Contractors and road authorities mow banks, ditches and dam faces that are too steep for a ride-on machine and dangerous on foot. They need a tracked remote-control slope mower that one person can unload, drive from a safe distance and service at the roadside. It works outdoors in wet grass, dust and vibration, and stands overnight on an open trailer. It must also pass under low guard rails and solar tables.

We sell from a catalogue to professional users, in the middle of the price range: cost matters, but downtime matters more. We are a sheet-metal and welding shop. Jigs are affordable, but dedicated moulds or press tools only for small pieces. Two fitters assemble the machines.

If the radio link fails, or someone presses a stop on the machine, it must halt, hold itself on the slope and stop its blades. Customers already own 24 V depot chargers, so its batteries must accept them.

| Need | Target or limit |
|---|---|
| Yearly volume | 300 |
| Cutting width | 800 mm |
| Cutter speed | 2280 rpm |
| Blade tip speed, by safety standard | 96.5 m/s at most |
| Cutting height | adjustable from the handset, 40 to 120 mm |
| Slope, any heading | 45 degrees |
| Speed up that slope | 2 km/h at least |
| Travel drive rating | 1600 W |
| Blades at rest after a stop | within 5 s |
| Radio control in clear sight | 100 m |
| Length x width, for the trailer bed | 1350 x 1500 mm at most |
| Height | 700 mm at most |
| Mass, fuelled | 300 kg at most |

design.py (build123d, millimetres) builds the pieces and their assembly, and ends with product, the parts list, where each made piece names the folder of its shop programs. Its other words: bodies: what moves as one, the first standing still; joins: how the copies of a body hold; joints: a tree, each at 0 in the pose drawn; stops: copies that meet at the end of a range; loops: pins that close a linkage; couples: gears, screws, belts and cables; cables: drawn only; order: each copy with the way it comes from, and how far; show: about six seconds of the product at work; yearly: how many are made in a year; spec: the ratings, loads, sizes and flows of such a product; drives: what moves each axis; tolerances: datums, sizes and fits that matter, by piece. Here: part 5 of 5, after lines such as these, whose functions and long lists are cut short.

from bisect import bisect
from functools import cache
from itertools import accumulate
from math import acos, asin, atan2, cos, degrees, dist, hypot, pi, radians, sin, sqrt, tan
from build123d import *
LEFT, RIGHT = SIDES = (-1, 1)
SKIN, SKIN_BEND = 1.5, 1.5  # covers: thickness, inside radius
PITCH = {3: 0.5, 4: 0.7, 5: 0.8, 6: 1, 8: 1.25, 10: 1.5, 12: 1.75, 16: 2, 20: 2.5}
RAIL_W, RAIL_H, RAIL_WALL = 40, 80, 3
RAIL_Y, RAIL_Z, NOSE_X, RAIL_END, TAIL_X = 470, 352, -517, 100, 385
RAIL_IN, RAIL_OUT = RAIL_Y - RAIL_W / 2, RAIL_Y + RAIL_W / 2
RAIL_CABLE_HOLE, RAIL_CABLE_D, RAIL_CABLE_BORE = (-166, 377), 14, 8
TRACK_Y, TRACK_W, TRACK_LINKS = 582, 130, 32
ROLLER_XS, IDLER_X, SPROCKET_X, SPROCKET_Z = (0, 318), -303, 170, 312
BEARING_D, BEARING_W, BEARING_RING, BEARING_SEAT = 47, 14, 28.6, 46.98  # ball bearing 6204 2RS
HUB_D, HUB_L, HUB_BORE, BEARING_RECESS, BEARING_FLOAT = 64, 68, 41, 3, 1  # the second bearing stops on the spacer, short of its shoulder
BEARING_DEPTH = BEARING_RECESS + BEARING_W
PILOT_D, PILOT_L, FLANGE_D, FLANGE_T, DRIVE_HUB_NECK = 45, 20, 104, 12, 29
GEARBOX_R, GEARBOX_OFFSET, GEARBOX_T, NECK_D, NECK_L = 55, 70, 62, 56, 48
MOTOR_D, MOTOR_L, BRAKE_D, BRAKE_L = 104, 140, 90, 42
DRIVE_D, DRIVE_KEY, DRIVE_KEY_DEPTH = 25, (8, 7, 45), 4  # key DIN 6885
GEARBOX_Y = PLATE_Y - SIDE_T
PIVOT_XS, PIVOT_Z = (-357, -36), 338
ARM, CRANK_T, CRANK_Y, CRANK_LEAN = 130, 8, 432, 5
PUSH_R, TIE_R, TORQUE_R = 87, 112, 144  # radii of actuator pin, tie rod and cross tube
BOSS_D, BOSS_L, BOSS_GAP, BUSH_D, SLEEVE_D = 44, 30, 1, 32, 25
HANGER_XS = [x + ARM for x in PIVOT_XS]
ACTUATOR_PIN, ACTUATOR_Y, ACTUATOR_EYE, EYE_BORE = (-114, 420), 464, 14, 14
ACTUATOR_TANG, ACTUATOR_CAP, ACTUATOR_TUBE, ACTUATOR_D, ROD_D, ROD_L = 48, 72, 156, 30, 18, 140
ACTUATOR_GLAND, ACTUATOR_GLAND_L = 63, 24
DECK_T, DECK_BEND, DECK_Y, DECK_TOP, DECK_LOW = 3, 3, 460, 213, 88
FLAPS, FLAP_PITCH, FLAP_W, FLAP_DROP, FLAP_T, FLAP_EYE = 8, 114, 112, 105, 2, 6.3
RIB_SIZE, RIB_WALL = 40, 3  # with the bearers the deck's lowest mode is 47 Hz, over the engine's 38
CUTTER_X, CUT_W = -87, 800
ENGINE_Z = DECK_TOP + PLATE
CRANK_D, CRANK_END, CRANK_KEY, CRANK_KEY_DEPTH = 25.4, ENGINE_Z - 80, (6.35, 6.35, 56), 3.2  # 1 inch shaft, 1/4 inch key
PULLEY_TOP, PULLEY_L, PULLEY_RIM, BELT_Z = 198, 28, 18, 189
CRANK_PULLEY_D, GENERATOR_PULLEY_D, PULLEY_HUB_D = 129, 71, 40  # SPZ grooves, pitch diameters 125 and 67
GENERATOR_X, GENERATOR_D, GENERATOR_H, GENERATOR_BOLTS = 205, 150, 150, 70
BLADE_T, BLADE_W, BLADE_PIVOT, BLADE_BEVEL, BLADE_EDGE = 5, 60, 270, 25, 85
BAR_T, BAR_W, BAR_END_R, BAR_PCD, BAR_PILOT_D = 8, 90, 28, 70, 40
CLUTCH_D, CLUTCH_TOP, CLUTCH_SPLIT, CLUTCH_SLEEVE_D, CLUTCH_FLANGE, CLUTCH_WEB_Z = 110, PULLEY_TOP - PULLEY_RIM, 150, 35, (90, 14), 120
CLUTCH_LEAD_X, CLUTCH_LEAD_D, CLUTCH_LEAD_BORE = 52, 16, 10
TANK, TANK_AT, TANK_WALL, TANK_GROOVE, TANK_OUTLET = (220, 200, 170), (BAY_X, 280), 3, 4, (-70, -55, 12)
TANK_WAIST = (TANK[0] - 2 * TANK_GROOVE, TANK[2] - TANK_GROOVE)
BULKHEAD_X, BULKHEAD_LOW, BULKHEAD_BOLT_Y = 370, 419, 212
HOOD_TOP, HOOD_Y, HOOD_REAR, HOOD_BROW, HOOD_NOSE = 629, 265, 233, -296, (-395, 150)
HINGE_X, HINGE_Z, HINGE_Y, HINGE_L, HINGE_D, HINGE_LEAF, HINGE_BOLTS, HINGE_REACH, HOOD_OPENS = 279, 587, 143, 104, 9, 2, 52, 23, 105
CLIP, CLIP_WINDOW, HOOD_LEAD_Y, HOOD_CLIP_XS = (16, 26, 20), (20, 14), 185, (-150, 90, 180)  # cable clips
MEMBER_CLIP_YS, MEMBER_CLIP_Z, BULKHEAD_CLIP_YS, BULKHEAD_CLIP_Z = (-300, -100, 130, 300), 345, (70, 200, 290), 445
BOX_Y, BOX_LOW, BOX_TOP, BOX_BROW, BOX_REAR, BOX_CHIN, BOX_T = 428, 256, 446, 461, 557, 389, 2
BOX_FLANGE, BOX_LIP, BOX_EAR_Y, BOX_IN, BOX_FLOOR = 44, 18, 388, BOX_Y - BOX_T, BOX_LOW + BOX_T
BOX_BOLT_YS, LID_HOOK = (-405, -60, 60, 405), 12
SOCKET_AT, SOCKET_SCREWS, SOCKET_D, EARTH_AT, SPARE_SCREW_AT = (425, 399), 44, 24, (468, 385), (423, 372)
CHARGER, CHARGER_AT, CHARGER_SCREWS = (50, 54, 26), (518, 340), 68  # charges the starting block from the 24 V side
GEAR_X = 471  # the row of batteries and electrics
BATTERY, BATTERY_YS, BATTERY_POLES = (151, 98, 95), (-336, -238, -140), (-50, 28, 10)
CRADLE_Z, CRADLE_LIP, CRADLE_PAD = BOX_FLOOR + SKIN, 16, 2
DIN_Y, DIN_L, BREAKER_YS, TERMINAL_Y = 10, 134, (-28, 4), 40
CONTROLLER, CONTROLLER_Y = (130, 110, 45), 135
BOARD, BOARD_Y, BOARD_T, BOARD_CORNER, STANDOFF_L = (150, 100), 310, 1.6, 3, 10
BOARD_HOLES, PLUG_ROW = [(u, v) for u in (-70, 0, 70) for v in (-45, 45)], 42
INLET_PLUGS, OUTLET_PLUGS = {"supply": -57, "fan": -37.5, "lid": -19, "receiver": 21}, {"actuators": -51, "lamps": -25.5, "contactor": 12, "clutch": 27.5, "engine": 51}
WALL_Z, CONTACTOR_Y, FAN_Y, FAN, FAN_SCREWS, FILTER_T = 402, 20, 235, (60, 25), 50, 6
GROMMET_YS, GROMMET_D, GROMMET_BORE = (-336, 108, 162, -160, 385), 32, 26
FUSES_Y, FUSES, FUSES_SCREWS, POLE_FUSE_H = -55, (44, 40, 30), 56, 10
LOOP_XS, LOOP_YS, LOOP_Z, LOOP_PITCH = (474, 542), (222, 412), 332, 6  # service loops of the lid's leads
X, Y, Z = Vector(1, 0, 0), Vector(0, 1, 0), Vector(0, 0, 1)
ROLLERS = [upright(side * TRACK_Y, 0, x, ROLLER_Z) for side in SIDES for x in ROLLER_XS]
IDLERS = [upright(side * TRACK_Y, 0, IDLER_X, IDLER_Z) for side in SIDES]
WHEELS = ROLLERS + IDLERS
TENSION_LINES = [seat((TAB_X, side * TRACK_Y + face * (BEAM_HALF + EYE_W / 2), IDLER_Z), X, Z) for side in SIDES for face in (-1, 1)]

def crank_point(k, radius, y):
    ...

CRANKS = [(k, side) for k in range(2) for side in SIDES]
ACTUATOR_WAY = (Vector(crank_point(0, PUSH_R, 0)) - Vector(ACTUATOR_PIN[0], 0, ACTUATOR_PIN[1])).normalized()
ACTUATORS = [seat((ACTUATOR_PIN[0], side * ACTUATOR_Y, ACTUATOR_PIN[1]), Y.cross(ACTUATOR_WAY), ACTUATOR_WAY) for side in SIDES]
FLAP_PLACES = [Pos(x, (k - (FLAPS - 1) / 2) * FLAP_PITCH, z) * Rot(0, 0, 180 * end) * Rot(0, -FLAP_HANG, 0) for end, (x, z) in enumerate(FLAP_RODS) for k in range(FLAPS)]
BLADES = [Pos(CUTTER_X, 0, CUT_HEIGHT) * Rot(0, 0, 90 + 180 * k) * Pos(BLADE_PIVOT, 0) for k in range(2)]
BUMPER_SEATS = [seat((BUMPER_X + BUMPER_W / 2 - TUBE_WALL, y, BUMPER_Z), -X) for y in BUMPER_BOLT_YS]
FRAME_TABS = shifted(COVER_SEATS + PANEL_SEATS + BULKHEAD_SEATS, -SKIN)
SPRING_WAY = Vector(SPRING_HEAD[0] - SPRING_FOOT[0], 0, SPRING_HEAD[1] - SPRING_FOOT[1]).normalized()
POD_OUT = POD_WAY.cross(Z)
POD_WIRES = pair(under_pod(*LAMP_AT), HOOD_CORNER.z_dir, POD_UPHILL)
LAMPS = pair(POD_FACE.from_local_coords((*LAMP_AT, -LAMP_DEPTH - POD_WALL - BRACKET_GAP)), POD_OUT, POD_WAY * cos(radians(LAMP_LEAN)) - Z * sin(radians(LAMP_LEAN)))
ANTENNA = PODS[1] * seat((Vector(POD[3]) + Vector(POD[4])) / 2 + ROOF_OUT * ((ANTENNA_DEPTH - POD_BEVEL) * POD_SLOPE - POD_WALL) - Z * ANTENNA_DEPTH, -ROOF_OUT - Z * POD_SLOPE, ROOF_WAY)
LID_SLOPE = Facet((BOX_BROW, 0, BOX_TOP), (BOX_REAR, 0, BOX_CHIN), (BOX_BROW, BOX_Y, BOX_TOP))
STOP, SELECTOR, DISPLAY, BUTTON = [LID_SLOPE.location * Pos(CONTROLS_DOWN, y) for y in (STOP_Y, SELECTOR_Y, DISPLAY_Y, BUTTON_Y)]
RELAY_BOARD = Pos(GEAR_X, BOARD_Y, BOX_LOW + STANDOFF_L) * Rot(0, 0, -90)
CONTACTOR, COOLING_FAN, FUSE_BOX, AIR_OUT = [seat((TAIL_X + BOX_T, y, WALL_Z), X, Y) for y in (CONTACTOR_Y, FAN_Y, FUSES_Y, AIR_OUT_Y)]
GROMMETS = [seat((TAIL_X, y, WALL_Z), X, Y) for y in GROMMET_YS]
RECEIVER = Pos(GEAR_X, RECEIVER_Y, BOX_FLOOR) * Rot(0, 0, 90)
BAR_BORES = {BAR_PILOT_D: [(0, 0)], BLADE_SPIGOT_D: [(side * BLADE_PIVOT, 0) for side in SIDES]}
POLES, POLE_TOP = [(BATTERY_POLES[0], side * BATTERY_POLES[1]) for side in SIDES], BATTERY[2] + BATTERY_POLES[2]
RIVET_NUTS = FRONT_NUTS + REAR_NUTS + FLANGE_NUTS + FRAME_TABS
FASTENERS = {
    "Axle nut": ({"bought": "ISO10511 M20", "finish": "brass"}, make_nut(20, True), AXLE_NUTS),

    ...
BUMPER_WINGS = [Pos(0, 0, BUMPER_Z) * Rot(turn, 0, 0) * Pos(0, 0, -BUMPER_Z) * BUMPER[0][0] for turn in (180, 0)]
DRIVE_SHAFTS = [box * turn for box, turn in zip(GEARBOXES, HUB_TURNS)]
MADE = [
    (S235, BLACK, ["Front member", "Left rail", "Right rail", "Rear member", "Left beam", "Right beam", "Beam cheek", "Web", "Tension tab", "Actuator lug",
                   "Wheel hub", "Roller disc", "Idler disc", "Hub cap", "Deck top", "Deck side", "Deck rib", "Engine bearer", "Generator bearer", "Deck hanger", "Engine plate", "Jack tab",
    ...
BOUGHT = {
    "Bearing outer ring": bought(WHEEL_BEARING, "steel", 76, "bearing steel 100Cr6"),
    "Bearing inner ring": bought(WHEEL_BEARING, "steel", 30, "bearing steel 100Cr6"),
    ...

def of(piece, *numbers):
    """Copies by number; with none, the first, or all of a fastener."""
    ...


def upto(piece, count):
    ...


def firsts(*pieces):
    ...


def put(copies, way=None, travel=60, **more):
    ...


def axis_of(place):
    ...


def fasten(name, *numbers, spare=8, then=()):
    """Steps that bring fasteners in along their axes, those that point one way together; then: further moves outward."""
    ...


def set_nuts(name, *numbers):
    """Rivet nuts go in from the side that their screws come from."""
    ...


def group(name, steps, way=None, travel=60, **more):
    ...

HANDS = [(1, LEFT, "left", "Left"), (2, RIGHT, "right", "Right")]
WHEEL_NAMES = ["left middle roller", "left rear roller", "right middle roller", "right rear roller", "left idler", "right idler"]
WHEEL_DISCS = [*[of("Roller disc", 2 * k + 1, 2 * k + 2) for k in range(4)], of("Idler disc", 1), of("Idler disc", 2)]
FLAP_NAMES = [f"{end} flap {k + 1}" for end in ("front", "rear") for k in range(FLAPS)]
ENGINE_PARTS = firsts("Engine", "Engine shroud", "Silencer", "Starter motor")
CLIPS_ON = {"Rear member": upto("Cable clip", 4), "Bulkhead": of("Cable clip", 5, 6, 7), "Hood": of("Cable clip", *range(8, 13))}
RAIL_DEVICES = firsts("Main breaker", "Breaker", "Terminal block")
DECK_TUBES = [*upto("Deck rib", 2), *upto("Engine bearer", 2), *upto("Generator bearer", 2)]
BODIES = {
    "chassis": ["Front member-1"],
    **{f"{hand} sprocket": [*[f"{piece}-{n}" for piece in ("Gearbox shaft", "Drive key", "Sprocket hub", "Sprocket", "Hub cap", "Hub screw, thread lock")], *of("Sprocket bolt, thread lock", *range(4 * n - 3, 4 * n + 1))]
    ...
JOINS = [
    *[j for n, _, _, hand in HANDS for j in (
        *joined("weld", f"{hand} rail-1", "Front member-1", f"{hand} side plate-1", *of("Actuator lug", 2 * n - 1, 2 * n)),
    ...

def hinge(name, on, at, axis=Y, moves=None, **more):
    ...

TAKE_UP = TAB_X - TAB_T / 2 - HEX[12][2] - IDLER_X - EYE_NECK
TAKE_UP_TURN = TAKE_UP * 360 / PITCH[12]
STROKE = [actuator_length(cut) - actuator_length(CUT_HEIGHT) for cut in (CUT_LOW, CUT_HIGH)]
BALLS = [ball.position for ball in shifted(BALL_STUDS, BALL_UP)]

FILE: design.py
JOINTS = [
    *[hinge(f"{hand} sprocket", "chassis", (SPROCKET_X, side * TRACK_Y, SPROCKET_Z), -Y) for _, side, hand, _ in HANDS],
    *[{"name": f"{hand} take-up", "type": "slide", "on": "chassis", "moves": f"{hand} take-up", "at": list(IDLERS[n - 1].position), "axis": list(X), "range": [0, TAKE_UP],
       "after": {f"tension nut {k}": TAKE_UP_TURN for k in (2 * n - 1, 2 * n)}, "holds_by": [f"Tension nut-{2 * n}", f"Tension tab-{2 * n}"]} for n, _, hand, _ in HANDS],
    *[{"name": f"tension nut {k + 1}", "type": "screw", "on": f"{HANDS[k // 2][2]} take-up", "moves": f"tension nut {k + 1}", "at": list(line.position), "axis": list(-X), "pitch": PITCH[12], "range": [0, TAKE_UP_TURN]}
      for k, line in enumerate(TENSION_LINES)],
    *[hinge(name, name.replace("idler", "take-up") if "idler" in name else "chassis", wheel.position, -Y) for name, wheel in zip(WHEEL_NAMES, WHEELS)],
    *[hinge(f"{hand} actuator", "chassis", ACTUATORS[n - 1].position) for n, _, hand, _ in HANDS],
    *[{"name": f"{hand} lift", "type": "slide", "on": f"{hand} actuator", "moves": f"{hand} actuator rod", "at": list(ACTUATORS[n - 1].position + ACTUATOR_WAY * ACTUATOR_TUBE), "axis": list(ACTUATOR_WAY), "range": STROKE}
      for n, _, hand, _ in HANDS],
    hinge("front cranks", "chassis", (PIVOT_XS[0], 0, PIVOT_Z), -Y),
    hinge("deck", "front cranks", (HANGER_XS[0], 0, PIVOT_Z)),
    *[hinge(f"{hand} rear crank", "chassis", (PIVOT_XS[1], side * CRANK_Y, PIVOT_Z), -Y) for _, side, hand, _ in HANDS],
    *[hinge(f"{hand} tie rod", "front cranks", crank_point(0, TIE_R, side * CRANK_Y)) for _, side, hand, _ in HANDS],
    hinge("cutter", "deck", (CUTTER_X, 0, ENGINE_Z), -Z),
    hinge("generator rotor", "deck", (GENERATOR_X, 0, ENGINE_Z), -Z),
    *[hinge(f"blade {k + 1}", "cutter", blade.position, Z, holds_by="load") for k, blade in enumerate(BLADES)],
    *[hinge(name, "deck", flap.position, slack=True, holds_by="load") for name, flap in zip(FLAP_NAMES, FLAP_PLACES)],
    hinge("hood", "chassis", (HINGE_X, 0, HINGE_Z), range=[0, HOOD_OPENS], holds_by=["Gas spring-1", "Gas spring rod-1"]),
    *[hinge(f"{hand} gas spring rod", "chassis", BALLS[n - 1]) for n, _, hand, _ in HANDS],
    *[{"name": f"{hand} gas spring", "type": "slide", "on": f"{hand} gas spring rod", "moves": f"{hand} gas spring", "at": list(BALLS[n - 1] + SPRING_WAY * 100), "axis": list(SPRING_WAY)} for n, _, hand, _ in HANDS],
]
LOOPS = [loop for n, side, hand, _ in HANDS for loop in (
    {"between": [f"{hand} gas spring", "hood"], "at": list(BALLS[n + 1]), "axis": list(Y)},
    {"between": [f"{hand} actuator rod", "front cranks"], "at": list(crank_point(0, PUSH_R, side * ACTUATOR_Y)), "axis": list(Y)},
    {"between": [f"{hand} tie rod", f"{hand} rear crank"], "at": list(crank_point(1, TIE_R, side * CRANK_Y)), "axis": list(Y)},
    {"between": ["deck", f"{hand} rear crank"], "at": [HANGER_XS[1], side * CRANK_Y, PIVOT_Z], "axis": list(Y)},
)]


def wheel_steps(k):
    hub, first, second = f"Wheel hub-{k + 1}", 2 * k + 1, 2 * k + 2
    rings = lambda n: [f"Bearing outer ring-{n}", f"Bearing inner ring-{n}"]
    side, roller = LEFT if WHEELS[k].position.Y < 0 else RIGHT, k < len(ROLLERS)
    eyes = [] if roller else (2 * (k - len(ROLLERS)) + 1, 2 * (k - len(ROLLERS)) + 2)
    return [
        *group(WHEEL_NAMES[k], [put(hub), *[put(disc, way, 50) for disc, way in zip(WHEEL_DISCS[k], (-Y, Y))], put(rings(first), -Y, 20), put(f"Bearing spacer-{k + 1}", Y, 60), put(rings(second), Y, 20),
                                put(f"Axle spacer-{first}", -Y, 10), put(f"Axle spacer-{second}", Y, 10)], -Z if roller else -X, 150 if roller else 160),
        *[step for n in eyes for step in group(f"tensioner {n}", [put(f"Tension eye-{n}"), put(f"Tension screw-{n}", X, 15), put(f"Tension nut-{n}", X, 70)], -X, 140)],
        put(f"Roller axle-{k + 1}" if roller else f"Idler axle-{k + 1 - len(ROLLERS)}", Y * side, 160),
        *fasten("Axle nut", first, second, spare=4),
        *(fasten("Tension nut", *[n + 4 for n in eyes], spare=40) if eyes else []),
    ]


def chassis_steps(n, side, hand):
    out = Y * side
    return [put(f"{hand} side plate-1", -Z, 100), put(f"{hand} beam-1", out), put(f"Beam cheek-{n}", -Z, 110), put(of("Web", 3 * n - 2, 3 * n - 1, 3 * n), out, 140),
            put(f"Tension tab-{2 * n - 1}", -Y, 10), put(f"Tension tab-{2 * n}", Y, 10), put(of("Actuator lug", 2 * n - 1, 2 * n), Z)]


def drive_steps(n, side):
    out = Y * side
    return [put([f"{piece}-{n}" for piece in ("Gearbox", "Track motor", "Motor brake", "Gearbox shaft")], -out, 160), *fasten("Gearbox bolt", *range(6 * n - 5, 6 * n + 1)),
            put(f"Drive key-{n}", Plane(DRIVE_SHAFTS[n - 1]).x_dir, 15), put(f"Sprocket hub-{n}", out, 70), put(f"Hub cap-{n}", out, 10), *fasten("Hub screw, thread lock", n),
            put(f"Sprocket-{n}", out, 50), *fasten("Sprocket bolt, thread lock", *range(4 * n - 3, 4 * n + 1))]

def flap_steps(n):
    flaps = of("Flap", *range(FLAPS * (n - 1) + 1, FLAPS * n + 1))
    return [*group(f"flap row {n}", [put(f"Flap rod-{n}"), *[put(flap, Y, 2 * DECK_Y) for flap in flaps]], -Z, 130), *fasten("Flap rod screw, thread lock", 2 * n - 1, 2 * n)]


PAST_CROSS_TUBE = [[-50, 0, 0], [0, 0, 300]]
DECK_STEPS = [
    put("Deck top-1"), put(upto("Deck side", 2), -Z), put(firsts("Engine plate", "Jack tab"), Z), put(DECK_TUBES[:2], Z), put(DECK_TUBES[2:], Z), put(upto("Deck hanger", 4), Z), put("Clutch stop-1", -Z),
    *set_nuts("Deck rivet nut"), put("Deck grommet-1", Z, 12), *flap_steps(1), *flap_steps(2),
    put([*ENGINE_PARTS, "Crankshaft-1"], Z, 150), *fasten("Engine bolt"), put("Crank key-1", X, 15), put("Crank pulley-1", -Z, 80),
    *group("generator", [put("Generator plate-1"), *fasten("Jack screw"), *[put(f"Jack nut-{n}", X, 60) for n in (1, 2)], put(firsts("Generator", "Generator shaft"), Z), *fasten("Generator bolt")], Z, 100),
    *fasten("Slide bolt"), *fasten("Slide nut"), put("Generator key-1", X, 15), put("Generator pulley-1", -Z, 40), put("Hub cap-3", -Z, 10), *fasten("Pulley screw, thread lock"),
    put("V-belt-1", in_place="wound"),  # the endless belt is laid over the pulleys with the generator slid forward
    put("Jack nut-3", X, 30), put(firsts("Clutch coil", "Clutch rotor"), -Z, 100), *fasten("Centre bolt, thread lock", spare=20), put("Belt guard-1", -Z, 130), *fasten("Guard bolt"),
    *group("cutter", [put("Blade bar-1"), put(upto("Blade", 2), -Z), put(upto("Blade bush", 2), -Z), *fasten("Blade bolt"), *fasten("Blade washer", spare=25), *fasten("Blade nut", spare=10)], -Z, 100),
    *fasten("Bar bolt, thread lock"),
    *[put(f"Hanger sleeve-{k + 1}", Y * side, 15) for k, (_, side) in enumerate(CRANKS)],
]
FRONT_CRANK_STEPS = [
    put("Cross tube-1"), *[step for n, side, _, _ in HANDS for step in (put(f"Front crank-{n}", Y * side), put(f"Crank boss-{n}", Y * side))],
    *[step for n, side, _, _ in HANDS for step in (put(f"Pivot bush-{n}", Y * side), put(f"Hanger bush-{n}", -Y * side))],
]
LIFT_STEPS = [
    *DECK_STEPS[:-4], *group("front cranks", FRONT_CRANK_STEPS, path=[[-60, 0, 0], [-200, 0, 150]]),
    *[step for n, side, hand, _ in HANDS for step in group(f"{hand} rear crank", [put(f"Rear crank-{n}"), put(f"Crank boss-{n + 2}", Y * side), put(f"Pivot bush-{n + 2}", Y * side), put(f"Hanger bush-{n + 2}", -Y * side)], Y * side)],
    *DECK_STEPS[-4:], *fasten("Lift washer", 1, 2, 3, 4), *fasten("Hanger bolt"), *fasten("Lift nut", 1, 2, 3, 4),
]
TIE_ROD_STEPS = [
    *[step for n, _, hand, _ in HANDS for step in group(f"{hand} tie rod", [put(f"Tie rod-{n}"), *[put(f"{piece}-{n + 2 * k}", X * (2 * k - 1), 40) for piece in ("Tie rod nut", "Clevis") for k in (0, 1)]], path=[[23, 0, 0], [0, 0, 100]])],
    *fasten("Clevis pin", then=PAST_CROSS_TUBE), *[put(f"E-clip-{k + 1}", -Plane(clip).x_dir, 15) for k, clip in enumerate(FASTENERS["E-clip"][2][:4])],
]
FRAME_STEPS = [
    put("Hoop top-1"), *[step for n, side, _, _ in HANDS for step in (put(f"Hoop shoulder-{n}", Y * side), put(f"Hoop leg-{n}", -Z), put(f"Top rail-{n}", -X), put(f"Nose rail-{n}", -X), put(f"Nose post-{n}", -Z))],
    put(upto("Frame foot", 2) + upto("Hoop foot", 2), -Z), *[put(f"Frame tab-{k + 1}", -Plane(tab).x_dir, 20) for k, tab in enumerate(FRAME_TABS)],
    put(upto("Hinge carrier", 2) + upto("Spring arm", 2), -X), *set_nuts("Rivet nut", *range(13, len(RIVET_NUTS) + 1)),
]
HOOD_STEPS = [
    put("Hood-1"), put(firsts("Hood rim", "Front grille", "Mid grille"), -Z, 150), put(upto("Recess plate", 2) + upto("Spring lug", 2), -Z, 150), put(CLIPS_ON["Hood"], -Z, 150),
    *[step for n, side, hand, title in HANDS for step in group(f"{hand} lamp", [put(f"{title} lamp pod-1"), put(f"Lamp bracket-{n}", -axis_of(LAMPS[n - 1])),
                                                                         put(f"Lamp-{n}", axis_of(LAMPS[n - 1]), 30), put(f"Lamp lens-{n}", axis_of(LAMPS[n - 1]), 20),
                                                                         *[put("Antenna-1", path=[list(axis_of(ANTENNA) * 2), list(POD_OUT * -60)])] * (side == RIGHT)], axis_of(POD_WIRES[n - 1]))],
    *fasten("Pod screw"),
]
TOP_STEPS = [
    *[put([f"Fixed leaf-{n}", f"Hood leaf-{n}"], Z) for n in (1, 2)], put("Top panel-1", Z, 250), *fasten("Hinge bolt", 5, 6, 7, 8), *fasten("Panel bolt"), put(upto("Hood buffer", 2), Z),
    put("Edge trim-1", path=[[-15, 0, 0], [0, 0, 60]]), *group("hood", HOOD_STEPS, Z, 250), *fasten("Hinge bolt", 1, 2, 3, 4), *fasten("Hinge nut", spare=5, then=[[0, 0, -60], [0, -700, 0]]),
    *[step for n, side, _, _ in HANDS for out in [[[0, 0, -85], [0, 400 * side, 0]]] for step in (
        put([f"Gas spring-{n}", f"Gas spring rod-{n}", *of("Ball stud", n, n + 2)], path=[[0, -20 * side, 0], *out]), *fasten("Ball stud nut", n, n + 2, spare=4, then=out))],
]
BOX_STEPS = [
    put("Box tray-1"), put("Left box end-1", -Y), put("Right box end-1", Y), *fasten("Clinch nut"), *fasten("Device nut"), put(of("Standoff"), -Z, 15), put(upto("Grommet", len(GROMMETS)), -X, 10),
    *group("cradle", [put("Battery cradle-1"), put(upto("Cradle pad", 2), Z, 20)], path=[[-3, 0, 0], [0, 0, 50], [180, 0, 0]]),
    put("Charging socket-1", -Y, 30), *fasten("Socket screw", 1, 2, 5), *fasten("Socket nut", 1, 2, 5),
    put(firsts("Mounting rail", "Motor controller", "Receiver"), Z, 200), *fasten("Device screw, thread lock", *range(1, 9), spare=190), put("Relay board-1", Z, 200), *fasten("Board screw", spare=190),
    *[put(device, Z, 200) for device in RAIL_DEVICES], put(firsts("Contactor", "Fuse box", "Fan"), X, 180), *fasten("Device screw, thread lock", *range(9, 13)), *fasten("Fan screw, thread lock"),
    put(upto("Air filter", 2), -X, 10),
]
LID_STEPS = [
    put("Box lid-1"), put("Stop collar-1", LID_SLOPE.z_dir, 10), put(firsts("Emergency stop button", "Rotary switch", "Display", "Start button"), LID_SLOPE.z_dir, 40),
    put([*upto("Contact block", 2), "Button nut-1"], -LID_SLOPE.z_dir, 40),
]
ORDER = [
    put("Front member-1"), put(firsts("Left rail", "Right rail"), X), *[step for n, side, _, hand in HANDS for step in chassis_steps(n, side, hand)], put("Rear member-1", X),
    *set_nuts("Rivet nut", *range(1, 13)), put(CLIPS_ON["Rear member"], -X), *[put(f"Rail grommet-{n}", Y * side, 10) for n, side, _, _ in HANDS],
    *[step for k in range(len(WHEELS)) for step in wheel_steps(k)],
    *[step for n, side, _, _ in HANDS for step in drive_steps(n, side)],
    *group("deck", LIFT_STEPS, -Z, 520),
    *[put(f"Pivot sleeve-{k + 1}", path=[[0, -75 * side, 0], *PAST_CROSS_TUBE]) for k, (_, side) in enumerate(CRANKS)], *fasten("Pivot bolt"), *fasten("Rear pivot bolt"),
    *fasten("Pivot washer", spare=30, then=PAST_CROSS_TUBE), *fasten("Pivot nut", spare=12, then=PAST_CROSS_TUBE),
    *[put(track, in_place="wound") for track in upto("Track", 2)],  # the endless track is levered over the slack idler
    *[step for n, side, hand, _ in HANDS for step in group(f"{hand} actuator", [put([f"Actuator-{n}", f"Actuator rod-{n}"]), put(f"Actuator sleeve-{n}", -Y * side, 20)], Z, 120)],
    *fasten("Lift washer", 5, 6), *fasten("Actuator bolt"), *fasten("Lift nut", 5, 6), *fasten("Actuator pin"), put(of("E-clip", 5, 6), -X, 15), *TIE_ROD_STEPS,
    put("Fuel tank-1", Z, 300), *group("tank strap", [put("Tank strap-1"), put("Tank pad-1", -Z, 180)], Z, 300), *fasten("Tank bolt"),
    *group("control box", BOX_STEPS, X), *fasten("Box bolt"),
    put("Starter charger-1", path=[[0, 15, 0], [0, 0, 200]]), *fasten("Socket screw", 3, 4), *fasten("Socket nut", 3, 4, then=[[100, 0, 0]]),
    *[put(f"Battery-{n}", path=[[0, 0, 50], [180, 0, 0]]) for n in (1, 2, 3)], *group("battery strap", [put("Battery strap-1"), put("Battery pad-1", -Z, 110)], Z, 200), *fasten("Strap bolt"), *fasten("Strap nut"),
    put("Starter fuse-1", path=[[0, 0, 15], [180, 0, 0]]), *fasten("Earth bolt"), *fasten("Earth nut"), put(upto("Bumper spacer", len(BUMPER_SEATS)), -X),
    *group("bumper", [put("Bumper bar-1"), *[put(f"Bumper wing-{n}", Y * side) for n, side, _, _ in HANDS], *[put(f"Bumper plug-{k + 1}", -Plane(wing).x_dir, 20) for k, wing in enumerate(BUMPER_WINGS)]], -X),
    *fasten("Bumper bolt", spare=25),
    *group("tube frame", FRAME_STEPS, Z, 200), *fasten("Foot bolt"), put("Bulkhead-1", path=[[8, 0, 0], [0, 0, 200]]), *fasten("Bulkhead bolt"), put(CLIPS_ON["Bulkhead"], path=[[-130, 0, 0], [0, 0, 200]]), *TOP_STEPS,
    *[put(f"{hand} cover-1", (0, side * 0.6, 0.8), 200) for _, side, _, hand in HANDS], *fasten("Cover bolt"),
    *group("lid", LID_STEPS, path=[[0, 0, LID_HOOK + 2], [120, 0, 90]]), *fasten("Star knob"),
]

# ---------------------------------------------------------------- cables
# Ring terminals, hose clips, the fuse in the starter charger's lead and the tie behind each grommet, which takes a pull, are left undrawn
def cable(d, colour, *corners):
    """A cable along straights with rounded corners. A corner is (x, y, z) on the chassis, or (x, y, z, body)."""
    points, bodies = [Vector(*c[:3]) for c in corners], [c[3] if len(c) > 3 else "chassis" for c in corners]
    legs = [b - a for a, b in zip(points, points[1:])]
    wanted = [0, *[3.6 * d * tan(radians(a.get_angle(b) / 2)) for a, b in zip(legs, legs[1:])], 0]
    shares = [0.98 * leg.length / (wanted[k] + wanted[k + 1] or 1) for k, leg in enumerate(legs)]
    reach = [w * min(1, *shares[max(k - 1, 0):k + 1]) for k, w in enumerate(wanted)]
    through = [[bodies[k + end], points[k + end] + leg.normalized() * reach[k + end] * (1 - 2 * end), leg.normalized()] for k, leg in enumerate(legs) for end in (0, 1)]
    return {"d": d, "finish": f"{colour} rubber", "through": [[body, [round(v, 2) for v in at], [round(v, 3) for v in way]] for body, at, way in through]}


def up_from(at, z):
    """A terminal and the corner above it; [::-1] comes down to it."""
    return [at, (*at[:2], z)]


def pole(battery, sign):
    return (GEAR_X + BATTERY_POLES[0], BATTERY_YS[battery - 1] + sign * BATTERY_POLES[1], CRADLE_Z + POLE_TOP)


def pole_side(battery, sign, way):
    return tuple(Vector(pole(battery, sign)) + Vector(way) * 7 - Z * 4)


def breaker_end(k, end):
    return (GEAR_X + end * 31, BREAKER_YS[k], BOX_FLOOR + 50)


def terminal(sign, k):
    return (GEAR_X + 18 * k, TERMINAL_Y + 11 * sign, BOX_FLOOR + 48)


def case_end(end, y):
    """A terminal of the motor controller, at the front or the rear."""
    return (GEAR_X + end * (CONTROLLER[0] / 2 - 8), y, BOX_FLOOR + 20)


def charger_end(k):
    """A terminal on top of the starter charger."""
    return (CHARGER_AT[0] + k, 18 - BOX_IN, CHARGER_AT[1] + CHARGER[1] / 2)


def plug(name, off=0):
    """The top of a plug on the relay board."""
    u, v = (INLET_PLUGS[name], PLUG_ROW) if name in INLET_PLUGS else (OUTLET_PLUGS[name], -PLUG_ROW)
    return tuple((RELAY_BOARD * Pos(u + off, v, BOARD_T + (7 if name in ("fan", "receiver", "lamps") else 10))).position)


def on_receiver(x, y, z=22):
    return tuple((RECEIVER * Pos(x, y, z)).position)


def into_box(k, dy=0, dz=0, inside=TAIL_X + 40):
    return [(x, GROMMET_YS[k] + dy, WALL_Z + dz) for x in (TAIL_X - 40, inside)]


def to_outlet(name, dy, dz):
    """Through the last grommet and down to a relay's plug."""
    return [(TAIL_X - 70, GROMMET_YS[4] + dy, WALL_Z + dz), into_box(4, dy, dz)[1], *up_from(plug(name, -dy / 3), 335 + dz)[::-1]]


def from_generator(side):
    """Out of a terminal, up in a loop for the deck's travel, and through its grommet."""
    x, y, z = GENERATOR_X + 10 * side, GROMMET_YS[3] + 6 * side, ENGINE_Z + 95
    return [(x, -GENERATOR_D / 2 - 12, z, "deck"), (x, -140, z, "deck"), (x, y, 500), (TAIL_X - 45, y, 500), (TAIL_X - 45, y, WALL_Z), (GEAR_X + 20, y, WALL_Z)]


def behind_lid(place, depth):
    return [tuple((place * Pos(0, 0, -z)).position) for z in (depth, depth + 20)]


def beside_contacts(place, side):
    """A terminal in the side of a contact block, and the way down from it."""
    return [tuple((place * Pos(0, side * y, -z)).position) for y, z in ((15, 12), (29, 12), (29, 60))]


def service_loop(layer, start, turn_y, end):
    """From a control on the lid to its plug, in a loop that lets the lid be taken off and put down."""
    near, far, z = LOOP_XS[0] - layer * LOOP_PITCH, LOOP_XS[1], LOOP_Z + layer * LOOP_PITCH
    return [*start, (near, start[-1][1], z), (near, turn_y, z), (far, turn_y, z), (far, end[1], z), *up_from(end, z)[::-1]]


def actuator_lead(side, hand):
    """Out of the gland, into the rail, and out of its open end."""
    (x, z), gland = RAIL_CABLE_HOLE, (ACTUATORS[0] * Pos(ACTUATOR_GLAND, 0, 3 - ACTUATOR_GLAND_L)).position
    return [(gland.X, side * (ACTUATOR_Y + 4), gland.Z, f"{hand} actuator"), (x - 6, side * (RAIL_OUT + 14), gland.Z, f"{hand} actuator"),
            (x, side * (RAIL_OUT + 14), z), (x, side * RAIL_Y, z), (250, side * RAIL_Y, z), (285, side * 425, z)]


def under_hood(y, lane):
    """Through the hood's clips, then down in a loop that lets it open."""
    z, (_, side_clip, last_clip) = HOOD_TOP - SKIN - CLIP[2] / 2 - 1, HOOD_CLIP_XS
    corners = ((HOOD_BROW - 30, y, z - 10), (HOOD_BROW + 40, y, z), (side_clip + 30, y, z), (last_clip - 30, lane, z), (last_clip + 25, lane, z))
    return [*[(*at, "hood") for at in corners], (last_clip + 25, lane, 470)]


def lamp_lead(k, side):
    back = LAMPS[k].position - axis_of(LAMPS[k]) * 40
    return [(*LAMPS[k].position, "hood"), (*back, "hood"), *under_hood(side * (HOOD_LEAD_Y + 4), 6 * side)]


def along_bulkhead(y, i, j):
    """One of five lanes through the bulkhead's clips."""
    return [(BULKHEAD_X - SKIN - CLIP[2] / 2 + 3 * i, at, BULKHEAD_CLIP_Z + 4 * j) for at in (y, BULKHEAD_CLIP_YS[-1] + 30)]


def along_member(y, j):
    return [(TAIL_X - RAIL_W - CLIP[2] / 2, at, MEMBER_CLIP_Z + 4 * j) for at in (y, MEMBER_CLIP_YS[-1] + 30)]


def fuse(k, end, reach=25):
    """A terminal of the fuse box, and the way out of it."""
    return [tuple((FUSE_BOX * Pos(13 * (k - 1), 4 + 9 * end, FUSES[2] + out)).position) for out in (0, reach)]


MOTOR_BOX_X, MOTOR_BOX_Y, MOTOR_BOX_Z = SPROCKET_X + GEARBOX_OFFSET + MOTOR_D / 2 + 5, GEARBOX_Y - GEARBOX_T - MOTOR_L + 39, SPROCKET_Z + 25
BRAKE_Y, SOLENOID_X = GEARBOX_Y - GEARBOX_T - MOTOR_L - BRAKE_L / 2, CUTTER_X + 103
MAIN, FEED, MOTOR_LEAD, LEAD, SIGNAL_LEAD = 8.5, 7.5, 11, 3.5, 4.5  # 25 mm2; 16 mm2; 3 x 6 mm2; 1.5 mm2 or 2 x 0.75 mm2; 8 x 0.14 mm2 or 4 x 0.5 mm2
OUTLET_X, OUTLET_Y, OUTLET_Z = Vector(*TANK_AT, DECK_TOP + TANK[2]) + Vector(TANK_OUTLET)
CARBURETTOR_X, HOSE_Z = CUTTER_X - 245, DECK_TOP + RIB_SIZE + 10

# Rails
#   24 V pack: batteries 2 and 3 in series, 12.3 Ah; the generator feeds it 28 V, 71 A by two leads of 16 mm2 and a 100 A breaker.
#   24 V drive: 25 mm2, through the 160 A main breaker, the 200 A contactor and the terminal block to the motor controller.
#   24 V control: from the pack through a 15 A fuse, the rotary switch and a 10 A fuse on the relay board, which makes 5 V, 0.5 A for its decoder and the receiver.
#   24 V safe: from the control rail through the stop button and relay K4, which holds itself once the start button is pressed. It feeds all coils, contactor and clutch.
#   24 V charge: from the socket through a 15 A fuse. The pack's minus is bonded to the box at the earth bolt by 25 mm2.
#   12 V start: battery 1, through a 150 A fuse on its pole, charged by the engine's own coil and, from the socket's terminals, by the starter charger; a 7.5 A fuse feeds the solenoid and the fuel valve.
# Loads
#   Track motors, 33 A, 70 A peak: controller, 3 x 6 mm2 each. Their Hall sensors and brakes, 0.8 A: controller, a lead each.
#   Actuators, 2.1 A each: relays K1 and K2, plug J2. Lamps: K3, J3. Contactor coil: K5, J4. Blade clutch, 2.5 A: K6, J5. Fan: J7.
#   Starter solenoid: K7, J6. Ignition short and fuel valve: K8, J6. Receiver: J9, and its two stick channels to the controller; its antenna lies in the right lamp pod.
#   Stop button, start button and display: J8. After the stop button or a lost link the contactor drops, track and blade brakes close, and spark and fuel are cut.
CABLES = [
    cable(MAIN, "black", pole_side(2, 1, Y), pole_side(3, -1, -Y)),
    cable(MAIN, "red", *up_from(pole(3, 1), 405), *up_from(breaker_end(0, -1), 365)[::-1]),
    cable(MAIN, "red", *up_from(breaker_end(0, 1), 350), (GEAR_X + 25, CONTACTOR_Y - 14, WALL_Z), tuple((CONTACTOR * Pos(-14, 0, 60)).position)),
    cable(MAIN, "red", tuple((CONTACTOR * Pos(14, 0, 60)).position), *up_from(terminal(1, 0), WALL_Z)[::-1]),
    cable(MAIN, "black", *up_from(pole(2, -1), 395), (GEAR_X - 5, -200, 380), *up_from(terminal(-1, 0), 380)[::-1]),
    cable(MAIN, "red", *up_from(terminal(1, 1), 340), *up_from(case_end(1, CONTROLLER_Y - 25), 340)[::-1]),
    cable(MAIN, "black", *up_from(terminal(-1, 1), 355), *up_from(case_end(1, CONTROLLER_Y - 5), 355)[::-1]),
    cable(MAIN, "green", (EARTH_AT[0], 16 - BOX_Y, EARTH_AT[1]), (EARTH_AT[0], -350, EARTH_AT[1]), (GEAR_X - 10, pole(2, -1)[1], EARTH_AT[1]), pole_side(2, -1, X)),
    cable(FEED, "red", *from_generator(-1), *up_from(breaker_end(1, 1), 385)[::-1]),
    cable(FEED, "black", *from_generator(1), *up_from(terminal(-1, -1), 365)[::-1]),
    cable(FEED, "red", *up_from(breaker_end(1, -1), 345), (GEAR_X - 58, -45, 360.5), (pole(3, 1)[0], -75, 360.5), pole_side(3, 1, Y)),
    cable(LEAD, "red", (SOCKET_AT[0], 24 - BOX_Y, SOCKET_AT[1] + 4), (SOCKET_AT[0], -385, SOCKET_AT[1] + 4), (GEAR_X - 25, -370, 425), (GEAR_X - 20, -90, 425), *fuse(1, 1, 34)[::-1]),
    cable(LEAD, "red", *fuse(1, -1, 40), *up_from((GEAR_X + 31, BREAKER_YS[1] + 8, BOX_FLOOR + 50), 375)[::-1]),
    cable(LEAD, "red", tuple(Vector(pole(1, 1)) + Vector(0, 10, 5)), tuple(Vector(pole(1, 1)) + Vector(0, 28, 5)), (GEAR_X - 30, -250, 412), (GEAR_X - 30, -100, 412), *fuse(0, 1)[::-1]),
    cable(LEAD, "red", *fuse(0, -1, 55), (GEAR_X + 10, 60, 375), (GEAR_X + 10, 110, 340), *up_from(plug("engine", 5), 320)[::-1]),
    cable(LEAD, "black", (SOCKET_AT[0], 24 - BOX_Y, SOCKET_AT[1] - 4), (SOCKET_AT[0], -385, SOCKET_AT[1] - 4), (GEAR_X - 25, -370, 380), (GEAR_X - 25, -290, 380), (GEAR_X - 35, -235, 380),
          (pole(2, -1)[0], -235, 360.5), pole_side(2, -1, Y)),
    *[cable(LEAD, colour, (SOCKET_AT[0] + 8, 24 - BOX_Y, SOCKET_AT[1] + dz), (SOCKET_AT[0] + 8, -386, SOCKET_AT[1] + dz), *up_from(charger_end(k), SOCKET_AT[1] + dz)[::-1])
      for colour, dz, k in (("red", 4, -11), ("black", -4, -20))],
    cable(LEAD, "red", *up_from(charger_end(20), 388), (GEAR_X + 49, -325, 372), tuple(Vector(pole(1, 1)) + Vector(39, 0, 5)), tuple(Vector(pole(1, 1)) + Vector(10, 0, 5))),
    cable(LEAD, "black", *up_from(charger_end(8), 388), (GEAR_X + 34, -368, 372), (GEAR_X - 29, pole(1, -1)[1], 364), pole_side(1, -1, X)),
    *[lead for k, side in enumerate(SIDES) for lead in (
        cable(MOTOR_LEAD, "black", *up_from((MOTOR_BOX_X, side * (MOTOR_BOX_Y + 12), MOTOR_BOX_Z), WALL_Z - 6), (320, GROMMET_YS[k + 1], WALL_Z - 6), into_box(k + 1, 0, -6)[1], case_end(-1, GROMMET_YS[k + 1])),
        cable(SIGNAL_LEAD, "grey", *up_from((MOTOR_BOX_X, side * (MOTOR_BOX_Y - 12), MOTOR_BOX_Z), WALL_Z + 5), (320, GROMMET_YS[k + 1] - 6, WALL_Z + 5), into_box(k + 1, -6, 5)[1], case_end(-1, GROMMET_YS[k + 1] - 10)),
        cable(LEAD, "black", *up_from((SPROCKET_X + GEARBOX_OFFSET, side * BRAKE_Y, SPROCKET_Z + BRAKE_D / 2), WALL_Z + 5), (300, GROMMET_YS[k + 1] + 6, WALL_Z + 5), into_box(k + 1, 6, 5)[1], case_end(-1, GROMMET_YS[k + 1] + 10)))],
    cable(FEED, "red", *up_from(tuple(Vector(pole(1, 1)) + Z * POLE_FUSE_H), WALL_Z), (TAIL_X + 5, GROMMET_YS[0] + 6, WALL_Z), (335, GROMMET_YS[0] + 6, WALL_Z), (280, -230, 480), (150, -158, 480), (110, -158, ENGINE_Z + 140, "deck"), (SOLENOID_X, -158, ENGINE_Z + 140, "deck")),
    cable(FEED, "black", *up_from(pole(1, -1), WALL_Z), (TAIL_X + 5, GROMMET_YS[0] - 6, WALL_Z), (325, GROMMET_YS[0] - 6, WALL_Z), (270, -240, 480), (140, -170, 470), (105, -125, ENGINE_Z + 80, "deck"),
          (70, -55, ENGINE_Z + 80, "deck"), (CUTTER_X + 112, -55, ENGINE_Z + 80, "deck")),
    cable(LEAD, "black", *actuator_lead(LEFT, "left"), *along_member(-380, -1), *to_outlet("actuators", -7, -5)),
    cable(LEAD, "black", *actuator_lead(RIGHT, "right"), *to_outlet("actuators", 7, -5)),
    *[cable(3, "black", *lamp_lead(k, side), *along_bulkhead(20 + 6 * side, side, 1), *to_outlet("lamps", 3 * side, 9)) for k, side in enumerate(SIDES)],
    cable(LEAD, "black", (SOLENOID_X, -142, ENGINE_Z + 115, "deck"), (100, -142, ENGINE_Z + 115, "deck"), (150, -130, 490), *along_bulkhead(-50, 1, -1), *to_outlet("engine", -8, 2)),
    cable(SIGNAL_LEAD, "black", (CUTTER_X + 112, 50, ENGINE_Z + 140, "deck"), (105, 50, ENGINE_Z + 140, "deck"), (150, 60, 490), *along_bulkhead(35, -1, -1), *to_outlet("engine", 8, 2)),
    cable(LEAD, "black", *[(x, y, z, "deck") for x, y, z in ((CUTTER_X + CLUTCH_D / 2, 0, 168), (CLUTCH_LEAD_X, 0, 168), (CLUTCH_LEAD_X, 0, 320), (105, 20, 340))], (150, 30, 490),
          *along_bulkhead(30, 0, 0), *to_outlet("clutch", 0, -3)),
    cable(SIGNAL_LEAD, "grey", *up_from(on_receiver(8, 0), 320), *up_from(plug("receiver"), 320)[::-1]),
    cable(3, "grey", *up_from(on_receiver(-6, 18), 320), *up_from(case_end(-1, CONTROLLER_Y), 320)[::-1]),
    cable(2, "black", *[(*at, "hood") for at in ((ANTENNA * Pos(0, 0, 1)).position, (ANTENNA * Pos(0, 0, 10)).position, POD_WIRES[1].position + Z * 2 + POD_OUT * 4, POD_WIRES[1].position - POD_OUT * 20 - Z * 8)],
          *under_hood(HOOD_LEAD_Y - 4, 0), *into_box(2, 0, 10, TAIL_X + 55), *up_from(on_receiver(-6, -18, 32), 330)[::-1]),
    cable(3, "black", tuple((CONTACTOR * Pos(0, -23, 30)).position), (TAIL_X + 32, CONTACTOR_Y, 350), (GEAR_X, 90, 335), *up_from(plug("contactor"), 315)[::-1]),
    cable(3, "black", tuple((COOLING_FAN * Pos(15, -FAN[0] / 2, 12)).position), (TAIL_X + 14, FAN_Y + 15, 345), *up_from(plug("fan"), 310)[::-1]),
    cable(LEAD, "red", *up_from((GEAR_X - 31, BREAKER_YS[0] - 12, BOX_FLOOR + 50), 360), *fuse(2, -1, 30)[::-1]),
    cable(LEAD, "red", *fuse(2, 1, 50), *[(x, y, 370) for x, y in ((GEAR_X, 80), (LOOP_XS[1], 80), (LOOP_XS[1], LOOP_YS[0]))], *beside_contacts(SELECTOR, -1)[::-1]),
    cable(LEAD, "red", *service_loop(3, beside_contacts(SELECTOR, 1), LOOP_YS[0], plug("supply", -2.5))),
    cable(LEAD, "black", *up_from(terminal(-1, -0.5), 325), *up_from(plug("supply", 2.5), 315)[::-1]),
    *[cable(LEAD, "black", *service_loop(layer, start, turn_y, plug("lid", off)))
      for layer, (start, turn_y, off) in enumerate(((beside_contacts(STOP, 1), LOOP_YS[1], 4), (behind_lid(DISPLAY, 22), LOOP_YS[1], 0), (behind_lid(BUTTON, 30), LOOP_YS[0], -4)))],
    cable(8, "black", *[(x, y, z, "deck") for x, y, z in ((OUTLET_X - 16, OUTLET_Y, OUTLET_Z), (CARBURETTOR_X, OUTLET_Y, OUTLET_Z), (CARBURETTOR_X, OUTLET_Y, HOSE_Z),
                                                        (CARBURETTOR_X, 90, HOSE_Z), (CARBURETTOR_X, 90, ENGINE_Z + 85))]),  # fuel hose
    cable(6, "black", *[(x, y, z, "deck") for x, y, z in ((OUTLET_X, OUTLET_Y, DECK_TOP + TANK_WAIST[1] - TANK_WALL), (OUTLET_X, OUTLET_Y, DECK_TOP + 60), (*TANK_AT, DECK_TOP + TANK_WALL + 3))]),  # pick-up hose
]

product = {
    "name": "Tracked remote-control slope mower",
    "yearly": 300,
    "pieces": {
        **{name: {"folder": name.lower().replace(" ", "_"), "material": material, "finish": finish} for material, finish, names in MADE for name in names},
        **BOUGHT,
        **{name: standard for name, (standard, _, _) in FASTENERS.items()},
    },
    "bodies": BODIES,
    "joins": JOINS,
    "joints": JOINTS,
    "loops": LOOPS,
    "stops": [*[{"joint": f"{hand} take-up", "at": at, "between": [f"Tension nut-{nut}", f"Tension tab-{2 * n}"]} for n, _, hand, _ in HANDS for at, nut in ((0, 2 * n + 4), (TAKE_UP, 2 * n))],
              {"joint": "hood", "at": 0, "between": ["Hood rim-1", "Hood buffer-1"]}, {"joint": "hood", "at": HOOD_OPENS, "between": ["Hood leaf-1", "Fixed leaf-1"]}],
    "couples": [
        *[{"follows": name, "drive": f"{hand} sprocket", "between": [discs[0], f"Sprocket-{n}"], "belt": f"Track-{n}"} for n, _, hand, _ in HANDS for name, discs in zip(WHEEL_NAMES, WHEEL_DISCS) if name.startswith(hand)],
        {"follows": "generator rotor", "drive": "cutter", "between": ["Generator pulley-1", "Crank pulley-1"], "belt": "V-belt-1"},
    ],
    # The two actuators are wired in parallel and run as one axis; their "brake" is the self-locking screw
    "drives": [
        *[{"joint": f"{hand} sprocket", "by": [f"Gearbox-{n}", f"Gearbox shaft-{n}"], "rated": 96, "peak": 200, "speed": 560, "brake": True} for n, _, hand, _ in HANDS],
        *[{"joint": f"{hand} lift", "by": [f"Actuator-{n}", f"Actuator rod-{n}"], "rated": 1500, "peak": 2000, "speed": 7, "brake": True} for n, _, hand, _ in HANDS],
        {"joint": "cutter", "by": ["Engine-1", "Crankshaft-1"], "rated": 28, "peak": 31, "speed": 2280 * 6, "brake": True},
    ],
    "cables": CABLES,
    "order": ORDER,
    "show": [
        {"move": {"left lift": STROKE[1], "right lift": STROKE[1]}, "light": True, "seconds": 0.8},
        {"move": {"left lift": STROKE[0], "right lift": STROKE[0], "cutter": 720}, "light": True, "seconds": 1.4},
        {"move": {"left sprocket": 360, "right sprocket": 360, "cutter": 2520}, "light": True, "seconds": 1.8, "steady": True},
        {"move": {"left sprocket": 180, "right sprocket": 540, "cutter": 3600}, "light": True, "seconds": 1, "steady": True},
        {"move": {"hood": 70, "left lift": 0, "right lift": 0}, "seconds": 1.4},
    ],
    "tolerances": {
        "Wheel hub": {"general": "ISO 2768-mK", "datums": [[HUB_D / 2 - 4, 0, 0]],
                      "features": [{"at": [BEARING_SEAT / 2, 0, z], "size": "JS7", "position": 0.04, "ra": 1.6} for z in (BEARING_DEPTH / 2, HUB_L - BEARING_DEPTH / 2)]},
        "Crank boss": {"general": "ISO 2768-mK", "datums": [[BOSS_D / 2 - 3, 0, 0]], "features": [{"at": [BUSH_D / 2, 0, BOSS_L / 2], "size": "H7", "ra": 1.6}]},
        "Sprocket hub": {"general": "ISO 2768-mK", "datums": [[FLANGE_D / 2 - 3, 0, 0]], "features": [{"at": [-DRIVE_D / 2, 0, 0], "size": "H7", "ra": 1.6}]},
        "Crank pulley": {"general": "ISO 2768-mK", "datums": [[CRANK_PULLEY_D / 2 - 5, 0, PULLEY_RIM]], "features": [{"at": [-CRANK_D / 2, 0, PULLEY_RIM / 2], "size": "H7", "ra": 1.6}]},
        "Blade bar": {"general": "ISO 2768-mK", "datums": [[BLADE_PIVOT / 2, 0, BAR_T]],
                      "features": [{"at": [x + d / 2, y, BAR_T / 2], "size": "H8", "position": 0.15, "ra": 3.2} for d, places in BAR_BORES.items() for x, y in places]},
    },
    "spec": {"size": [1150, 1300, 630], "grams": 235000, "volts": 24, "watts": 1600, "use": "outdoor, vehicle", "rpm": 2280},
}
